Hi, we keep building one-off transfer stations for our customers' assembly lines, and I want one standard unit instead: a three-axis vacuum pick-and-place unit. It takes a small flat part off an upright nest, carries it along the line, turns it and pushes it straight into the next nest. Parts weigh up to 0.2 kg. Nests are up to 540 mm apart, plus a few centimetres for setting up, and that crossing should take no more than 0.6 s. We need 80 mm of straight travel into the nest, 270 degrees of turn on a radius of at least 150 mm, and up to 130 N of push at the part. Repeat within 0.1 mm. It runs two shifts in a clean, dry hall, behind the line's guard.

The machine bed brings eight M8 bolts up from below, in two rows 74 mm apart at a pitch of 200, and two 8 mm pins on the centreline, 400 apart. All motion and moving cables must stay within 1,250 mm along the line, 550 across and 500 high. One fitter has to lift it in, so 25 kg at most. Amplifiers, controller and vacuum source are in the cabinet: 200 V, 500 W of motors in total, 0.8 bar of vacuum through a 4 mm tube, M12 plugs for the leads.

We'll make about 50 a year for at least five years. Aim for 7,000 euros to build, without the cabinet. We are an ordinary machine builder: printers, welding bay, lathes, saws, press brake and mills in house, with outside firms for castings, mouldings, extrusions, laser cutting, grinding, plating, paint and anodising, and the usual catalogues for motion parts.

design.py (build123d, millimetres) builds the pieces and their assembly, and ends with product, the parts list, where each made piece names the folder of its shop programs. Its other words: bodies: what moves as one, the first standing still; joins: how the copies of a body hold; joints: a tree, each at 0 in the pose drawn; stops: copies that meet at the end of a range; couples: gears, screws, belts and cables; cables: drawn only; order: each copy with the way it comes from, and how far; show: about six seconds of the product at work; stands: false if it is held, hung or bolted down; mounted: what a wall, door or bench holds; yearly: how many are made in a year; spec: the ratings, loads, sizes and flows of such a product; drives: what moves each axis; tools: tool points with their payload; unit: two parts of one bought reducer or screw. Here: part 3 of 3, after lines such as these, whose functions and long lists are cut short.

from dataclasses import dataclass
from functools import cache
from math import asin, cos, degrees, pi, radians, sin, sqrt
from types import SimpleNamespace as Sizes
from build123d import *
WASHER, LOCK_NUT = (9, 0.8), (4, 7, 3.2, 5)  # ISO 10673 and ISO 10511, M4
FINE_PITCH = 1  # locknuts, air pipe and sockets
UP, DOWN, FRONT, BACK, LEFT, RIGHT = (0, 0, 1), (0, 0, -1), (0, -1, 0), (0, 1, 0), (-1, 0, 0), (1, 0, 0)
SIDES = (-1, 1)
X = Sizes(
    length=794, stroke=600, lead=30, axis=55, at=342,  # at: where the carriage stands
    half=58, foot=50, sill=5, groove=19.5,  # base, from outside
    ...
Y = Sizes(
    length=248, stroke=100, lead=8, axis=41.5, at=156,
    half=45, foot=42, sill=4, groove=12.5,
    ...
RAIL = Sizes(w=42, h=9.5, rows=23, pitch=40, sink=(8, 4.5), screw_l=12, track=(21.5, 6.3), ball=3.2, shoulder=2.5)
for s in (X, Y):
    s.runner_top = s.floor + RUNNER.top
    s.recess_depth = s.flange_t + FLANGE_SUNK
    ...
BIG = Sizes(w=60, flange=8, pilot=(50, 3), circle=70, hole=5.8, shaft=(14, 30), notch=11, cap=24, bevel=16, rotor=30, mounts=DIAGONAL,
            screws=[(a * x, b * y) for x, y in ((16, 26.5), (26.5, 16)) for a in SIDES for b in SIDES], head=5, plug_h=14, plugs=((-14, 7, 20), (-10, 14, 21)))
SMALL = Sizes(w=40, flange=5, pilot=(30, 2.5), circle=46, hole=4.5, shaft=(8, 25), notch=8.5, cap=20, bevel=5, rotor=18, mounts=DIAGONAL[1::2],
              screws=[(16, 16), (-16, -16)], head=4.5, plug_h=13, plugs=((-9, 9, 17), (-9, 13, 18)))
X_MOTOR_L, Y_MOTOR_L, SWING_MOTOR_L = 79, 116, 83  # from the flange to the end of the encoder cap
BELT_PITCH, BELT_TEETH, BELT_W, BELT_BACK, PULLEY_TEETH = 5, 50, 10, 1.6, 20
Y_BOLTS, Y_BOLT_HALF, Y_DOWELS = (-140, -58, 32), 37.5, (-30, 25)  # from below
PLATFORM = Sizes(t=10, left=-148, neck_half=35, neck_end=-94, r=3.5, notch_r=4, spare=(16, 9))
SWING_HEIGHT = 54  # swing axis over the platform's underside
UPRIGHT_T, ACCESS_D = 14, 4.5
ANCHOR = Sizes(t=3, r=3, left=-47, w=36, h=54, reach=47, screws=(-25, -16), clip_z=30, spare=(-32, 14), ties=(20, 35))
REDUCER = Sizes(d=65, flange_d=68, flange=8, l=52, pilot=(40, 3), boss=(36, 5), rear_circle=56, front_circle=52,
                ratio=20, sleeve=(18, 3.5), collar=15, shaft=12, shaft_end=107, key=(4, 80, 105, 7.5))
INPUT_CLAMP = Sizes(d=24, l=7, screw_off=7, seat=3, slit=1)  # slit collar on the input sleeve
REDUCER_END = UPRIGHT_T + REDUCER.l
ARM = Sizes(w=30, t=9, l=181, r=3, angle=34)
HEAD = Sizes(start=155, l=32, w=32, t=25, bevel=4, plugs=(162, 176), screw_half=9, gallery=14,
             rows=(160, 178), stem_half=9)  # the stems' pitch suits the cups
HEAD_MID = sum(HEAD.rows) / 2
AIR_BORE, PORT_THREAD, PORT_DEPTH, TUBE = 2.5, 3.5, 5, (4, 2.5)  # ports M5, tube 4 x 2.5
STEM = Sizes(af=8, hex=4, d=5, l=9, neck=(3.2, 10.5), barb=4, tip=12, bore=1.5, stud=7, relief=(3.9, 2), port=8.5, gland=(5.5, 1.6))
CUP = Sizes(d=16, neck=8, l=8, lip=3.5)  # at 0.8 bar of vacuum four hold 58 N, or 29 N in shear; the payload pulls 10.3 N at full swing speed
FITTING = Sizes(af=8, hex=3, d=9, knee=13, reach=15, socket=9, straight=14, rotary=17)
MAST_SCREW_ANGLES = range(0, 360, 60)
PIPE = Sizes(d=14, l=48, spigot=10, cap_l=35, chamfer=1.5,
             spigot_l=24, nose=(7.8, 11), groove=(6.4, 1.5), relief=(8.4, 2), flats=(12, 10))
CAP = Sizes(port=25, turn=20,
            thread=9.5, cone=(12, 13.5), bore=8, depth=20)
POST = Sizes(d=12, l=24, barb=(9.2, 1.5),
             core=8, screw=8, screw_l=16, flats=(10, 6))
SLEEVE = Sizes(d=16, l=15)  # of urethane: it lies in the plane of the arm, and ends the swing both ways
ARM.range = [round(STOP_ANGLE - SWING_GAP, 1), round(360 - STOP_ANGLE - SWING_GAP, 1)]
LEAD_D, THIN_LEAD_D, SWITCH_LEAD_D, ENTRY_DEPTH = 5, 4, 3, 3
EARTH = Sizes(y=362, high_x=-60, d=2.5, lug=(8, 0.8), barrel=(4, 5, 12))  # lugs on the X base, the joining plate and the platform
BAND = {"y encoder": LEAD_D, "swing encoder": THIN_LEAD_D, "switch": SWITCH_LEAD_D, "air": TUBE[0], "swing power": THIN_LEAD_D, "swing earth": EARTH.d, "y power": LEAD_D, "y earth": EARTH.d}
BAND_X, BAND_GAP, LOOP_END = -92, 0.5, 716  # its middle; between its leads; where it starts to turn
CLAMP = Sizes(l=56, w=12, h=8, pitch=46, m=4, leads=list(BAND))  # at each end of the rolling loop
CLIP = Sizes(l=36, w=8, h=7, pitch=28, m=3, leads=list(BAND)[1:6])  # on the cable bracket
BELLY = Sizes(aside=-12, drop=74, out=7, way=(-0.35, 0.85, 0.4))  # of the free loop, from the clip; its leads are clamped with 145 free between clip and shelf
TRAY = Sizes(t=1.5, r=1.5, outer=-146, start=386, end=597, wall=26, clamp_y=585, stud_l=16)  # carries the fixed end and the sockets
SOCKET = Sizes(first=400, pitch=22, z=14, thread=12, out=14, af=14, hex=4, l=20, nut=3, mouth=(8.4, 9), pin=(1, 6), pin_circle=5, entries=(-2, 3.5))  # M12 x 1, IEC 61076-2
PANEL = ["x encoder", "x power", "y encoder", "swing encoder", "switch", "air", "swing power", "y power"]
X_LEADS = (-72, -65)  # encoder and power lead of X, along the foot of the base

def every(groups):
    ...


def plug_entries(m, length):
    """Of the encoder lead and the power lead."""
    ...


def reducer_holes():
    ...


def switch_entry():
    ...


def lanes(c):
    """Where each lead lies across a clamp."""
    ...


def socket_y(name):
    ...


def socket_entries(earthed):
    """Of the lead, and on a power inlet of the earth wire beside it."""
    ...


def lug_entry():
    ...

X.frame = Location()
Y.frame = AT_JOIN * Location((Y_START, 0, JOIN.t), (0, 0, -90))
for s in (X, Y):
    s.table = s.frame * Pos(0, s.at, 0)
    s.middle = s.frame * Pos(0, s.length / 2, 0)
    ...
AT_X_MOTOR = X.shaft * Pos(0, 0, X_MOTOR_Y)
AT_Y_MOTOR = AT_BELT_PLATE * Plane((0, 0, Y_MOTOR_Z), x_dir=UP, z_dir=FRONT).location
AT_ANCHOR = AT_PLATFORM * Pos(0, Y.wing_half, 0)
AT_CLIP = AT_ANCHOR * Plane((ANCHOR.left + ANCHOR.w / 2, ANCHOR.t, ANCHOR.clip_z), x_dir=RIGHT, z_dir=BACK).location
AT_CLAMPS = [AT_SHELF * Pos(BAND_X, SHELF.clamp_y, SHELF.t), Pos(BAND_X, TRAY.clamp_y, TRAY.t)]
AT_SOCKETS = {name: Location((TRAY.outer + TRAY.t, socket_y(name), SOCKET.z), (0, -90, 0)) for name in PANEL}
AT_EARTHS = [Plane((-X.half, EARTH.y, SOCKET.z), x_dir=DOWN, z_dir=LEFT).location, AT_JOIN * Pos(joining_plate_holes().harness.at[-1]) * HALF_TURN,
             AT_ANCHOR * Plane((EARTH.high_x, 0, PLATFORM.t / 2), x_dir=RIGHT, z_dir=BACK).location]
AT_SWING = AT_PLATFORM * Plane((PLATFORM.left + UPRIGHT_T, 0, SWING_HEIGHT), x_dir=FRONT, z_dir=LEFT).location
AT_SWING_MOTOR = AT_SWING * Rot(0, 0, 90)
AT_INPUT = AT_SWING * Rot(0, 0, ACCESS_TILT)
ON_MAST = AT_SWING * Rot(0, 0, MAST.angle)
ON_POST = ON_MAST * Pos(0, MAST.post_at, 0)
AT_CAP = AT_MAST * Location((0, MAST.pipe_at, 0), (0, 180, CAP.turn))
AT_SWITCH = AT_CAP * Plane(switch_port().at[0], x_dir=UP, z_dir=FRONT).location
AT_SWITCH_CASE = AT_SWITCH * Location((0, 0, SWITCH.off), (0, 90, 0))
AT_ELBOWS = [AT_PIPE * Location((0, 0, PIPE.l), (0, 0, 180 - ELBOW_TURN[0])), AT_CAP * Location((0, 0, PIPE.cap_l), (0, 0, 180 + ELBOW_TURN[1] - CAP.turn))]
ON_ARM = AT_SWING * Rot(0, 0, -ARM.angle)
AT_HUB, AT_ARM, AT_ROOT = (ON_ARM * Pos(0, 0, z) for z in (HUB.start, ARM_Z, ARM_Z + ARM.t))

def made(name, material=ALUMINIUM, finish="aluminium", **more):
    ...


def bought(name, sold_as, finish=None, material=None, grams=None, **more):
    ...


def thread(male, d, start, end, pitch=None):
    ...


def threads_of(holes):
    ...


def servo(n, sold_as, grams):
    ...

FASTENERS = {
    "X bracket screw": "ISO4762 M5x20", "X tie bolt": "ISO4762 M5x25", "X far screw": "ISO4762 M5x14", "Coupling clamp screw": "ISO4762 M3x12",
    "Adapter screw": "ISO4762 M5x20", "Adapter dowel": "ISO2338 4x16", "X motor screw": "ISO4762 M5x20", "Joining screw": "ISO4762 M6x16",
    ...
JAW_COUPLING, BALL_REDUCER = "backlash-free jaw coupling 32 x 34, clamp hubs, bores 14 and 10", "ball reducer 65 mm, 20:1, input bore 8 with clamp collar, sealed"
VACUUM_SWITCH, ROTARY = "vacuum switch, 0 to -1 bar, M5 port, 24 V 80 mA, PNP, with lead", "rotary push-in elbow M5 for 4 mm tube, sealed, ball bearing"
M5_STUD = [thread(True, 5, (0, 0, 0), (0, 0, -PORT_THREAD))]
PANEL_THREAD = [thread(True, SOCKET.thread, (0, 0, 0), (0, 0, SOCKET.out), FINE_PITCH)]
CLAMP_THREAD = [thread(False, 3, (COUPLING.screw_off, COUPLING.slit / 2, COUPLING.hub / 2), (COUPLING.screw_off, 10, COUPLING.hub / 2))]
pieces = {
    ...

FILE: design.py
    **made("Pipe cap", "brass C360", "#b9a08c nickel", threads=[thread(False, PIPE.spigot, (0, 0, 0), (0, 0, CAP.thread), FINE_PITCH)]),
    **servo("X", "AC servo motor HF-KP23K, 200 W 3000 rpm 200 V, absolute encoder", (690, 70, 176)),
    **servo("Y", "AC servo motor 60ST-M00630, 116 long without brake, 200 W 3000 rpm 200 V, absolute encoder", (850, 70, 240)),
    **servo("Swing", "AC servo motor, 40 mm, 100 W 3000 rpm 200 V, absolute encoder", (440, 20, 98)),
    **bought("Coupling motor hub", JAW_COUPLING, "aluminium", "aluminium", 24, threads=CLAMP_THREAD),
    **bought("Coupling screw hub", JAW_COUPLING, "aluminium", "aluminium", 26, threads=CLAMP_THREAD), **bought("Coupling spider", JAW_COUPLING, "#b5402a plastic", "TPU", 5),
    **bought("Belt", f"toothed belt {BELT_TEETH * BELT_PITCH}-5M-{BELT_W}", "black rubber", "rubber CR", 9),
    **bought("Reducer case", BALL_REDUCER, "stainless steel", "steel", 690, threads=[t for holes in every(reducer_holes()) for t in threads_of(holes)]),
    **bought("Reducer input", BALL_REDUCER, "steel", "steel", 60, threads=[thread(False, 3, *[(INPUT_CLAMP.screw_off, y, UPRIGHT_T / 2) for y in (-INPUT_CLAMP.slit / 2, -8)])]),
    **bought("Reducer output", BALL_REDUCER, "steel", "steel", 280),
    **bought("Switch stud", VACUUM_SWITCH, "nickel", "brass", 5, threads=M5_STUD), **bought("Switch case", VACUUM_SWITCH, "black plastic", "PBT", 4),
    **bought("Stop sleeve", f"urethane sleeve {SLEEVE.d} x {POST.core} x {SLEEVE.l}, 90 Shore A", "#d9a514 rubber", "TPU", 2.5),
    **bought("Screw key", "parallel key DIN 6885 A 2 x 2 x 16", "steel", "steel", 0.5),
    **bought("Belt plate screw", "socket cap screw M4 x 16 with captive washer", "zinc steel", "steel", 2.8, threads=[thread(True, 4, (0, 0, 0), (0, 0, WASHER[1] - 16))]),
    **bought("Pipe seal", "NBR O-ring 6 x 1", "black rubber", "rubber NBR", 0.03), **bought("Stem seal", "NBR O-ring 3.5 x 1", "black rubber", "rubber NBR", 0.02),
    **bought("Elbow", "push-in elbow M5 for 4 mm tube, with thread seal", "#ece6d6 plastic", "PBT", 4, threads=M5_STUD),
    **bought("Straight fitting", "push-in fitting M5 for 4 mm tube, with thread seal", "nickel", "brass", 3, threads=M5_STUD),
    **bought("Rotary stud", ROTARY, "nickel", "brass", 5, threads=M5_STUD), **bought("Rotary elbow", ROTARY, "nickel", "brass", 9), **bought("Release collar", ROTARY, "#2456b8 plastic", "acetal (POM)", 0.3),
    **bought("Supply tube", "polyurethane tube 4 x 2.5, black", "black plastic", "TPU", 1, tube=TUBE[0]),
    **bought("Arm tube", "polyurethane tube 4 x 2.5, clear", "clear", "TPU", 1.2, tube=TUBE[0]),
    **bought("Suction cup", f"flat suction cup {CUP.d} mm", "#eeeae0 rubber", "silicone", 0.5),
    **bought("Power inlet", "panel connector M12, male, S-coded, 3 poles and earth, screened, 630 V 12 A", "nickel", "brass", 18, threads=PANEL_THREAD),
    **bought("Encoder socket", "panel connector M12, male, A-coded, 8 poles, screened, 30 V 2 A", "nickel", "brass", 16, threads=PANEL_THREAD),
    **bought("Switch socket", "panel connector M12, male, A-coded, 4 poles, 250 V 4 A", "nickel", "brass", 16, threads=PANEL_THREAD),
    **bought("Air union", "push-in bulkhead union M12 x 1 for 4 mm tube", "nickel", "brass", 22, threads=PANEL_THREAD),
    **bought("Panel nut", "thin nut M12 x 1, 14 across flats", "nickel", "brass", 1.5, threads=[thread(False, SOCKET.thread, (0, 0, 0), (0, 0, SOCKET.nut), FINE_PITCH)]),
    **bought("Earth lug", "crimp ring terminal M4, 1.5 mm2", "tin", "copper", 0.8),
    **bought("Cable clip", "flat cable clamp with rubber lining, 28 between screws", "#d6d8d4 plastic", "PA6", 2),
    **bought("Cable clamp", "flat cable clamp with rubber lining, 46 between screws", "#d6d8d4 plastic", "PA6", 5),
    **{name: {"bought": size, "finish": "zinc steel" if size.startswith(("ISO4762", "ISO7380", "ISO10511", "STUD")) else "blackened steel"} for name, size in FASTENERS.items()}}

COUNTS = {
    "X rail screw": 2 * X.rail_holes, "Y rail screw": 2 * Y.rail_holes, "Y base screw": 2 * len(Y_BOLTS), "Sensor arm screw": len(MAST_SCREW_ANGLES), "Panel nut": len(PANEL),
    **dict.fromkeys(["X motor cap stud", "Y motor cap stud", "Y block screw", "X runner screw", "Y runner screw"], 8),
    **dict.fromkeys([f"{n} {name}" for n in "XY" for name in ("cover screw", "buffer", "retainer screw", "motor screw", "block dowel", "nut screw")], 4),
    **dict.fromkeys([f"{n} {name}" for n in "XY" for name in ("runner", "side cover", "thrust outer ring", "thrust inner ring")], 2),
    **dict.fromkeys(["X bracket screw", "X far screw", "Joining screw", "Belt plate screw", "Belt cover screw", "Platform screw", "Gusset screw",
                     "Reducer screw", "Arm screw", "Stem", "Stem seal", "Suction cup"], 4),
    **dict.fromkeys(["Earth lug", "Earth screw", "Power inlet", "Encoder socket"], 3),
    **dict.fromkeys(["X tie bolt", "Coupling clamp screw", "Adapter screw", "Table dowel", "Y base dowel", "Guide pin", "Riser", "Riser dowel", "Reducer bracket screw",
                     "Cable bracket screw", "Clip screw", "Elbow", "Head screw", "Gallery plug", "Straight fitting", "Swing motor cap stud", "Swing motor screw",
                     "Shelf screw", "Tray screw", "Cable clamp", "Cable clamp screw", "Cable clamp stud", "Cable clamp nut"], 2)}


def copies(*names):
    """All copies of the pieces named; a name with its number is that copy alone."""
    return [copy for name in names for copy in ([name] if name[-1].isdigit() else [f"{name}-{k + 1}" for k in range(COUNTS.get(name, 1))])]


def of(n, *names):
    return [f"{n} {name}" for name in names]


def put(way, travel, *names, **more):
    return {"put": names[:1] if names[0][0] == "@" else copies(*names), "from": [round(v, 4) for v in way], "travel": travel, **more}


def group(name, first, *steps):
    return {"group": name, "steps": [{"put": copies(*first)}, *steps]}


def point(place, p=(0, 0, 0)):
    return [round(v, 3) for v in (place * Pos(p)).position]


def way(place, direction):
    return [round(v, 4) for v in (place * Pos(direction)).position - place.position]


def end_dowel_steps(n, s):
    """They are pressed into the bare base."""
    return put(way(s.frame, FRONT), 10, *of(n, "block dowel-1", "block dowel-2")), put(way(s.frame, BACK), 10, *of(n, "block dowel-3", "block dowel-4"))


def slide_order(n, s, table_dowels, drive_block, drive_screws, far_screws):
    """From the rail to the covers. Rail and runners are pushed against their datum edges as their screws are tightened."""
    ahead, behind = way(s.frame, BACK), way(s.frame, FRONT)
    return [
        put(UP, 40, f"{n} rail"), put(UP, 40, f"{n} rail screw"), *[put(ahead, s.length, f"{n} runner-{k}") for k in (1, 2)],
        group(f"{n} table", [f"{n} carriage"], put(UP, 30, table_dowels)),  # pressed on the bench, so that the runners' balls bear none of the force
        put(UP, 70, f"@{n} table"), put(UP, 70, f"{n} runner screw"),
        put(behind, s.carriage, f"{n} oil ring"), put(behind, s.length, *of(n, "ball screw", "ball nut")), put(behind, 30, f"{n} nut screw"),
        put(ahead, 20, *of(n, "floating outer ring", "floating inner ring")), put(way(s.frame, LEFT), 20, f"{n} circlip"),
        group(f"{n} drive end", [drive_block], *[put(ahead, 25, *of(n, f"thrust outer ring-{k}", f"thrust inner ring-{k}")) for k in (1, 2)],
              put(ahead, 10, f"{n} retainer"), put(ahead, 15, f"{n} retainer screw"), put(ahead, 10, *of(n, "buffer-1", "buffer-2"))),
        put(behind, 80, f"@{n} drive end"), put(ahead, s.length + 10, f"{n} side cover"), put(behind, 50, *drive_screws),
        put(behind, 60, f"{n} spacer"), put(behind, 60, f"{n} locknut"), put(UP, 40, f"{n} locknut screw"),
        # the carriage is run to 15 from the drive end's buffers, and only there are the nut's screws tightened, with a key from above
        put(ahead, s.length + 10, f"{n} top cover"),
        group(f"{n} far end", [f"{n} far block"], put(behind, 10, *of(n, "buffer-3", "buffer-4"))),
        put(ahead, 50, f"@{n} far end"), put(ahead, 25, *far_screws), put(UP, 15, f"{n} cover screw")]


def motor_parts(n):
    return of(n, "motor case", "motor flange", "motor rotor", "motor cap stud")


def stretched_on(ring_copy):
    return {"put": [ring_copy], "in_place": "wound"}  # an O-ring is stretched over the end into its groove


ARM_OUT, ARM_SIDE, STEMS = way(ON_ARM, BACK), way(ON_ARM, RIGHT), range(1, COUNTS["Stem"] + 1)
order = [
    {"put": ["X base-1"]}, *end_dowel_steps("X", X),
    *slide_order("X", X, "Table dowel", "X motor bracket", ["X bracket screw", "X tie bolt"], ["X far screw"]),
    put(FRONT, 50, "Coupling motor hub", "Coupling screw hub", "Coupling spider"), put(FRONT, 20, "Adapter dowel"), put(FRONT, 25, "Adapter plate"), put(FRONT, 25, "Adapter screw"),
    put(FRONT, 40, *motor_parts("X")), put(FRONT, 90, "X motor screw"), put(UP, 50, "Coupling clamp screw"),
    group("cross base", ["Joining plate"], put(UP, 20, "Y base dowel"), group("Y bed", ["Y base"], *end_dowel_steps("Y", Y)), put(UP, 20, "@Y bed"), put(DOWN, 25, "Y base screw")),
    put(UP, 20, "@cross base"), put(UP, 25, "Joining screw"),
    put(UP, 10, "Cable shelf"), put(UP, 15, "Shelf screw"), put(UP, 10, "Earth lug-2"), put(UP, 12, "Earth screw-2"),
    *slide_order("Y", Y, "Riser dowel", "Y drive block", [f"Y block screw-{k}" for k in range(1, 5)], [f"Y block screw-{k}" for k in range(5, 9)]),
    group("belt drive", ["Belt plate"], put(RIGHT, 10, "Guide pin"), put(RIGHT, 40, *motor_parts("Y")), put(RIGHT, 130, "Y motor screw"),
          group("flanged pulley", ["Motor pulley"], put(LEFT, 10, "Pulley flange")), put(LEFT, 30, "@flanged pulley"), put(FRONT, 40, "Motor pulley set screw")),
    put(LEFT, 160, "@belt drive"), put(FRONT, 10, "Screw key"), put(LEFT, 30, "Screw pulley"), put(FRONT, 40, "Screw pulley set screw"),
    {"put": ["Belt-1"], "in_place": "wound"},  # hooked round the flanged pulley and slid onto the open one
    put(UP, 10, "Jack screw"), put(LEFT, 40, "Belt plate screw"), put(LEFT, 40, "Belt cover"),

    put(BACK, 10, "Belt cover screw-1", "Belt cover screw-2"), put(FRONT, 10, "Belt cover screw-3", "Belt cover screw-4"),
    put(UP, 25, "Riser"),
    group("swing mount", ["Platform"], put(UP, 20, "Reducer bracket"), put(DOWN, 20, "Reducer bracket screw"),
          put(FRONT, 15, "Front gusset"), put(FRONT, 20, "Gusset screw-1", "Gusset screw-2"), put(BACK, 15, "Back gusset"), put(BACK, 20, "Gusset screw-3", "Gusset screw-4")),
    put(UP, 30, "@swing mount"), put(UP, 30, "Platform screw"),
    group("reducer", ["Reducer case", "Reducer input", "Reducer output"], put(way(AT_INPUT, BACK), 20, "Input clamp screw")), put(LEFT, 20, "@reducer"), put(RIGHT, 25, "Reducer screw"),
    put(RIGHT, 40, *motor_parts("Swing")), put(RIGHT, 90, "Swing motor screw"),  # the collar is then tightened through the key hole
    group("second arm", ["Sensor arm"], put(LEFT, 10, "Stop post"), put(RIGHT, 20, "Stop screw"), put(LEFT, 20, "Stop sleeve"),
          group("pipe", ["Air pipe"], stretched_on("Pipe seal-1")), put(LEFT, 30, "@pipe"),
          group("cap", ["Pipe cap"], put(way(AT_SWITCH, UP), 10, "Switch stud", "Switch case")), put(RIGHT, 25, "@cap"), put(LEFT, 10, "Elbow-1"), put(RIGHT, 10, "Elbow-2")),
    put(LEFT, 50, "@second arm"), put(LEFT, 20, "Sensor arm screw"),
    put(LEFT, 35, "Hub"), put(ARM_OUT, 15, "Key set screw"), put(ARM_SIDE, 15, "Shaft set screw"),
    *[group(f"stem {k}", [f"Stem-{k}"], stretched_on(f"Stem seal-{k}"), put(LEFT, 10, f"Suction cup-{k}")) for k in STEMS],
    group("head", ["Head block"], put(ARM_SIDE, 10, "Gallery plug"), *[put(LEFT, 10, f"@stem {k}") for k in STEMS], put([-v for v in ARM_OUT], 10, "Straight fitting-2")),
    group("arm", ["Arm"], put(LEFT, 10, "@head"), put(RIGHT, 15, "Head screw")), put(LEFT, 15, "@arm"),
    group("root", ["Root block"], put(ARM_OUT, 10, "Straight fitting-1")), put(LEFT, 10, "@root"), put(LEFT, 30, "Arm screw"),
    put(LEFT, 10, "Rotary stud", "Rotary elbow", "Release collar"),
    {"put": ["Arm tube-1"], "in_place": "threaded"}, {"put": ["Supply tube-1"], "in_place": "threaded"},  # bent by hand and pushed in at both ends
    put(BACK, 10, "Cable bracket"), put(BACK, 12, "Cable bracket screw"), put(BACK, 10, "Cable clip"), put(BACK, 10, "Clip screw"),
    put(BACK, 10, "Earth lug-3"), put(BACK, 12, "Earth screw-3"), put(LEFT, 10, "Earth lug-1"), put(LEFT, 12, "Earth screw-1"),
    group("tray", ["Connector tray"], put(DOWN, 20, "Cable clamp stud")), put(LEFT, 10, "@tray"), put(LEFT, 12, "Tray screw"),
    put(RIGHT, 20, "Power inlet", "Encoder socket", "Switch socket", "Air union"), put(LEFT, 15, "Panel nut"),
    put(UP, 20, "Cable clamp"), put(UP, 15, "Cable clamp screw", "Cable clamp nut")]


def on_carriage(n):
    return of(n, "carriage", "runner", "runner screw", "ball nut", "nut screw", "oil ring")


def on_screw(n):
    return of(n, "ball screw", "thrust inner ring", "floating inner ring", "spacer", "locknut", "locknut screw", "circlip")


bodies = {
    "frame": ["X base-1"],
    "x screw": copies(*on_screw("X"), "Coupling motor hub", "Coupling screw hub", "Coupling spider", "Coupling clamp screw", "X motor rotor"),
    "cross slide": copies(
        *on_carriage("X"), "Joining plate", "Joining screw", "Table dowel", "Belt plate", "Belt plate screw", "Guide pin", "Jack screw", "Belt", "Belt cover", "Belt cover screw",
        "Cable shelf", "Shelf screw", "Cable clamp-1", "Cable clamp screw", "Earth lug-2", "Earth screw-2",
        *of("Y", "base", "base dowel", "base screw", "rail", "rail screw", "side cover", "top cover", "cover screw", "drive block", "far block", "block screw", "block dowel", "buffer",
            "thrust outer ring", "floating outer ring", "retainer", "retainer screw", "motor case", "motor flange", "motor cap stud", "motor screw")),
    "y screw": copies(*on_screw("Y"), "Screw key", "Screw pulley", "Screw pulley set screw"),
    "y rotor": copies("Y motor rotor", "Motor pulley", "Pulley flange-1", "Motor pulley set screw"),
    "platform": copies(
        *on_carriage("Y"), "Riser", "Riser dowel", "Platform", "Platform screw", "Reducer bracket", "Reducer bracket screw", "Front gusset", "Back gusset", "Gusset screw",
        "Cable bracket", "Cable bracket screw", "Cable clip", "Clip screw", "Earth lug-3", "Earth screw-3", "Reducer case", "Reducer screw", *of("Swing", "motor case", "motor flange", "motor cap stud", "motor screw"),
        "Sensor arm", "Sensor arm screw", "Stop post", "Stop sleeve", "Stop screw", "Switch stud", "Switch case", "Air pipe", "Pipe cap", "Pipe seal", "Elbow", "Supply tube", "Rotary elbow", "Release collar"),
    "swing rotor": copies("Swing motor rotor", "Reducer input", "Input clamp screw"),
    "arm": copies("Reducer output", "Hub", "Key set screw", "Shaft set screw", "Arm", "Root block", "Arm screw", "Rotary stud", "Head block", "Head screw", "Gallery plug",
                  "Stem", "Stem seal", "Suction cup", "Straight fitting", "Arm tube")}

joins = [
    *[[f"{n} circlip-1", f"{n} ball screw-1", "snap"] for n in "XY"], *[[f"{n} floating inner ring-1", f"{n} ball screw-1", "press"] for n in "XY"],
    ["Coupling motor hub-1", "X motor rotor-1", "clamp"], ["Coupling screw hub-1", "X ball screw-1", "clamp"], ["Reducer input-1", "Swing motor rotor-1", "clamp"],
    ["Pulley flange-1", "Motor pulley-1", "press"], ["Adapter dowel-1", "X motor bracket-1", "press"], ["Stop sleeve-1", "Stop post-1", "snap"],
    *[[f"{pin}-{k}", holder, "press"] for pin, holder in (("Table dowel", "X carriage-1"), ("Y base dowel", "Joining plate-1"), ("Riser dowel", "Y carriage-1"),
                                                      ("Guide pin", "Belt plate-1"), ("Cable clamp stud", "Connector tray-1")) for k in (1, 2)],
    *[[pin, f"{n} base-1", "press"] for n in "XY" for pin in copies(f"{n} block dowel")],
    # the dowels are m6 in H7 holes and drawn at their nominal size
    *[[cup, stem, "snap"] for cup, stem in zip(copies("Suction cup"), copies("Stem"))],
    *[[hose, end, "press"] for hose, ends in (("Supply tube-1", ["Elbow-1", "Rotary elbow-1"]), ("Arm tube-1", copies("Straight fitting"))) for end in ends]]  # a push-in collet grips each end


def lead(d, *points, finish="black rubber"):
    return {"d": d, "finish": finish, "through": [list(p) for p in points]}


def via(body, place, p, direction):
    return body, point(place, p), way(place, direction)


def leaving(body, place, hole, way_out=1):
    """A cable's end on the floor of its entry."""
    out = Vector(hole.out)
    return via(body, place, Vector(hole.at[0]) - out * hole.depth, out * way_out)


def entering(body, place, hole):
    return leaving(body, place, hole, -1)


def clamped(body, place, c, name, direction):
    """In at one side of a clamp and out at the other."""
    return [via(body, place, (lanes(c)[name], side * direction[1] * c.w / 2, BAND[name] / 2), direction) for side in SIDES]


def to_socket(name):
    """A lead's end in the tray; an earth wire goes to its motor's power inlet."""
    if name == "air":
        return [via("frame", AT_SOCKETS[name], (0, 0, z - SOCKET.l), UP) for z in (0, FITTING.socket)]
    kind = name.split()[-1]
    return [entering("frame", AT_SOCKETS[name.replace("earth", "power")], socket_entries(kind in ("power", "earth"))[kind == "earth"])]


def rolling(name):
    """From the shelf, round the rolling loop beside the X body, to the tray; it is long enough for the whole stroke."""
    x, (high, low) = BAND_X + lanes(CLAMP)[name], [place.position.Z + BAND[name] / 2 for place in AT_CLAMPS]
    turn = [via("cross slide", X.frame, (x, LOOP_END, high), BACK), via("frame", X.frame, (x, LOOP_END + (high - low) / 2, (high + low) / 2), DOWN), via("frame", X.frame, (x, LOOP_END, low), FRONT)]
    return [*clamped("cross slide", AT_CLAMPS[0], CLAMP, name, BACK), *turn, *clamped("frame", AT_CLAMPS[1], CLAMP, name, FRONT), *to_socket(name)]


def swing_loop(name):
    """Down through the clip on the cable bracket, and in a free loop for the Y stroke to the shelf."""
    over_the_screws = via("platform", AT_CLIP, (lanes(CLIP)[name], ANCHOR.clip_z - PLATFORM.t / 2, BAND[name] / 2 + 3), BACK)
    belly = via("platform", AT_CLIP, (lanes(CLIP)[name] + BELLY.aside, BELLY.drop, BELLY.out), BELLY.way)
    return [*clamped("platform", AT_CLIP, CLIP, name, BACK), over_the_screws, belly, *rolling(name)]


def under_the_flange(name, start, height):
    """A half turn from the front, tied under the cable bracket's flange, and on to its clip."""
    x, y = ANCHOR.left + ANCHOR.w / 2 + lanes(CLIP)[name], ANCHOR.ties[0] - 2
    return [via("platform", AT_ANCHOR, ((start + x) / 2, y + (x - start) / 2, height), RIGHT), via("platform", AT_ANCHOR, (x, y, ANCHOR.h - 7), FRONT), *swing_loop(name)]


def from_swing_motor(name, plug, height):
    start = PLATFORM.left + UPRIGHT_T - plug.at[0][2]
    return [leaving("platform", AT_SWING_MOTOR, plug), via("platform", AT_ANCHOR, (start, ANCHOR.ties[0] - 2, height), BACK), *under_the_flange(name, start, height)]


def along_the_base(k, name, *bends):
    """From a plug of the X motor, along the foot of the base, to the tray."""
    x, z = X_LEADS[k], TRAY.t + LEAD_D / 2
    return [leaving("frame", AT_X_MOTOR, X_PLUGS[k]), *[via("frame", X.frame, *bend) for bend in bends], via("frame", X.frame, (x, -30, z), BACK),
            via("frame", X.frame, (x, socket_y(name) - 45, z), BACK), *to_socket(name)]


def down_the_mast(name, z, y):
    """Along the second arm, then behind the reducer and round the swing motor's leads."""
    return [via("platform", ON_MAST, (-14, 52, z), (-0.6, -1, 0.2)), via("platform", AT_SWING, (-42, y + 20, z - 8), (-0.2, -1, -0.7)),
            via("platform", AT_SWING, (-48, y, z - 45), (-0.3, 0, -1)), *under_the_flange(name, -90, SWING_HEIGHT + y)]


def coil(turns, r):
    """The switch's spare lead, wound up behind it."""
    angles = range(0, 360 * turns, 90)
    return [via("platform", ON_POST, (r + 16 - r * cos(radians(a)), r * sin(radians(a)) - 10, 12 + a / 110), (sin(radians(a)), cos(radians(a)), 0.05)) for a in angles[1:]]


X_PLUGS, Y_PLUGS, SWING_PLUGS = plug_entries(BIG, X_MOTOR_L), plug_entries(BIG, Y_MOTOR_L), plug_entries(SMALL, SWING_MOTOR_L)
EARTH_COLOUR, FLEX_COLOUR = "green and yellow plastic", "#c9cac6 rubber"
X_POWER = along_the_base(1, "x power", ((10.5, -142, 19), FRONT), ((-5.5, -158, 17), (-1, 0, -0.2)), ((-22, -141, 11), (-0.1, 1, -0.3)))

# Electrics. Amplifiers, controller, stop relay and ejector stand in the host's cabinet, each amplifier behind its own breaker; the unit works inside the host's guard.
# The host's two-channel stop relay cuts all three amplifiers and leaves the vacuum on. No motor has a holding brake: an amplifier that is off shorts its motor's windings
# (dynamic brake), so that the loaded arm sinks at about 20 degrees a second until it hangs or lies on its stop. The absolute encoders give the limits of all three axes.
# Rails: 200 V three-phase from each amplifier (X and Y 1.4 A, 4.3 A peak; swing 0.8 A, 2.4 A peak); 5 V 0.3 A and a 3.6 V battery from each amplifier for its encoder; 24 V 0.2 A from the controller.
# Each motor has a power lead (4 x 0.5 mm2 with earth, screened) and an encoder lead (3 pairs, screened). Each runs unbroken from its keyed plug on the motor to a socket of its own in the tray.
# X motor and encoder: amplifier 1, along the foot of the base. Y motor and encoder: amplifier 2, by the rolling loop, in leads made for continuous flexing.
# Swing motor and encoder: amplifier 3, by the rolling loop and then the free loop to the cable bracket.
# Vacuum switch (part held): controller input, by a 3-wire lead in the same loops. Vacuum: the ejector's valve, by the union in the tray and one 4 mm tube to the air pipe.
# Earth: a wire each from the earth pole of a power inlet to a screw of its own in the X base, the joining plate and the platform, in threads left bare; each motor's frame by the fourth core of its power lead.
# The moving leads are bonded into a flat band that carries itself, and needs no chain. The turning points of its loop are fixed to the bodies
cables = [
    lead(LEAD_D, *along_the_base(0, "x encoder", ((-36, -114, 11), (-0.5, 1, -0.2)))),
    lead(LEAD_D, *X_POWER), lead(1.6, *X_POWER, finish=EARTH_COLOUR),  # the second is the earth core inside the first
    lead(EARTH.d, leaving("frame", AT_EARTHS[0], lug_entry()), *to_socket("x earth"), finish=EARTH_COLOUR),
    lead(EARTH.d, leaving("cross slide", AT_EARTHS[1], lug_entry()), *rolling("y earth"), finish=EARTH_COLOUR),
    lead(EARTH.d, leaving("platform", AT_EARTHS[2], lug_entry()), via("platform", AT_ANCHOR, (EARTH.high_x, 3, ANCHOR.clip_z + CLIP.w / 2), UP),
         via("platform", AT_ANCHOR, (ANCHOR.left - 2, 4.5, ANCHOR.h - 9), RIGHT), *swing_loop("swing earth"), finish=EARTH_COLOUR),
    *[lead(LEAD_D, leaving("cross slide", AT_Y_MOTOR, plug), *rolling(name), finish=FLEX_COLOUR) for name, plug in zip(("y encoder", "y power"), Y_PLUGS)],
    *[lead(THIN_LEAD_D, *from_swing_motor(*route), finish=FLEX_COLOUR) for route in zip(("swing encoder", "swing power"), SWING_PLUGS, (48.5, 48))],
    lead(SWITCH_LEAD_D, leaving("platform", AT_SWITCH_CASE, switch_entry()), *coil(2, 12), via("platform", ON_POST, (4, -19, 40), (-0.5, -0.1, 1)), *down_the_mast("switch", REDUCER_END - 7, -10)),
    lead(TUBE[0], *[via("platform", AT_ELBOWS[1], (0, FITTING.reach - y, FITTING.knee), BACK) for y in (FITTING.socket, 0)], via("platform", ON_POST, (24, -4, 38), (-0.2, -0.6, 1)),
         *down_the_mast("air", REDUCER_END - 3, -14), finish="clear")]

# Drives: the 200 W motors give 0.64 N m (1.9 peak), the 100 W one 0.32 (0.95), all at 3000 rpm.
# The drives are rated by motor, belt, screw and reducer alone. At rated thrust on the cups the Y guide bears 110 N m, under half its static rating;
# the amplifier of Y holds its thrust to PRESS while the cups approach the work. With a part on the cups the controller keeps to 1 g on X and 10000 degrees/s2 on the swing.
PRESS = 130
RPM, SCREW_EFFICIENCY, BELT_EFFICIENCY, REDUCER_EFFICIENCY = 3000, 0.9, 0.95, 0.8


def thrust(torque, s, efficiency):
    return round(2000 * pi * torque * efficiency / s.lead)


product = {
    "name": "Three-axis vacuum pick-and-place unit", "yearly": 50,
    "pieces": pieces, "bodies": bodies, "joins": joins,
    "joints": [
        {"name": "x", "type": "slide", "on": "frame", "moves": "cross slide", "at": point(X.table, (0, 0, X.floor + RAIL.track[1])), "axis": BACK, "range": X.range},
        {"name": "y", "type": "slide", "on": "cross slide", "moves": "platform", "at": point(Y.table, (0, 0, Y.floor + RAIL.track[1])), "axis": RIGHT, "range": Y.range},
        {"name": "theta", "type": "hinge", "on": "platform", "moves": "arm", "at": point(AT_SWING, (0, 0, REDUCER_END)), "axis": RIGHT, "range": ARM.range},
        {"name": "x screw", "type": "hinge", "on": "frame", "moves": "x screw", "at": point(X.thrusts[1]), "axis": BACK},
        {"name": "y screw", "type": "hinge", "on": "cross slide", "moves": "y screw", "at": point(Y.thrusts[1]), "axis": RIGHT},
        {"name": "y rotor", "type": "hinge", "on": "cross slide", "moves": "y rotor", "at": point(AT_Y_MOTOR), "axis": RIGHT},
        {"name": "swing rotor", "type": "hinge", "on": "platform", "moves": "swing rotor", "at": point(AT_SWING), "axis": RIGHT}],
    "couples": [
        {"follows": "x screw", "drive": "x", "ratio": -360 / X.lead, "between": ["X ball screw-1", "X ball nut-1"], "unit": True},
        {"follows": "y screw", "drive": "y", "ratio": -360 / Y.lead, "between": ["Y ball screw-1", "Y ball nut-1"], "unit": True},
        {"follows": "y rotor", "drive": "y screw", "between": ["Motor pulley-1", "Screw pulley-1"], "belt": "Belt-1"},
        {"follows": "swing rotor", "drive": "theta", "ratio": REDUCER.ratio, "between": ["Reducer input-1", "Reducer output-1"], "unit": True}],
    "stops": [{"joint": n.lower(), "at": end, "between": [f"{n} carriage-1", f"{n} buffer-{k}"]} for n, s in (("X", X), ("Y", Y)) for end, k in zip(s.range, (1, 3))]
             + [{"joint": "theta", "at": end, "between": ["Arm-1", "Stop sleeve-1"]} for end in ARM.range],
    "drives": [
        {"joint": "x", "by": ["X motor case-1", "X motor rotor-1"], "rated": thrust(0.64, X, SCREW_EFFICIENCY), "peak": thrust(1.9, X, SCREW_EFFICIENCY), "speed": X.lead * RPM / 60, "brake": False},
        {"joint": "y", "by": ["Y motor case-1", "Y motor rotor-1"], "rated": thrust(0.64, Y, SCREW_EFFICIENCY * BELT_EFFICIENCY), "peak": thrust(1.9, Y, SCREW_EFFICIENCY * BELT_EFFICIENCY),
         "speed": Y.lead * RPM / 60, "brake": False},
        {"joint": "theta", "by": ["Swing motor case-1", "Swing motor rotor-1"], "rated": round(0.32 * REDUCER.ratio * REDUCER_EFFICIENCY, 1), "peak": round(0.95 * REDUCER.ratio * REDUCER_EFFICIENCY, 1),
         "speed": 6 * RPM / REDUCER.ratio, "brake": False}],
    "tools": [{"on": "Head block-1", "at": point(AT_ROOT, (0, HEAD_MID, HEAD.t + STEM.l + CUP.l)), "payload_kg": 0.2}],
    "cables": cables, "order": order,
    "show": [
        {"move": {"x": -200, "theta": 57}, "seconds": 1}, {"move": {"y": -75}, "seconds": 0.6}, {"move": {"y": 10}, "seconds": 0.6},
        {"move": {"x": 320, "theta": -33}, "seconds": 1.5}, {"move": {"theta": 125}, "seconds": 0.8}, {"move": {"y": -75}, "seconds": 0.5},
        {"move": {"x": 0, "y": 0, "theta": 0}, "seconds": 1.2}],
    "stands": False, "mounted": ["X base-1"],  # the host's M8 bolts go 12 to 16 into it
    "spec": {"grams": 22600, "size": [951, 386, 390], "volts": 200, "watts": 500, "mates": [["X base-1", "M8"]],
             "loads": [{"on": "Head block-1", "newtons": PRESS, "way": RIGHT, "at": point(AT_ROOT, (0, HEAD_MID, HEAD.t))}],
             # the flow is a vacuum of 0.8 bar, taken from behind one stem to the inner elbow
             "flows": [{"of": "air", "bar": 0.8, "bore": STEM.bore, "in": point(AT_ROOT, (HEAD.stem_half, HEAD.rows[0], HEAD.gallery + 2)),
                        "out": point(AT_CAP, (0, 0, PIPE.cap_l - PORT_DEPTH - 1))}]},
}
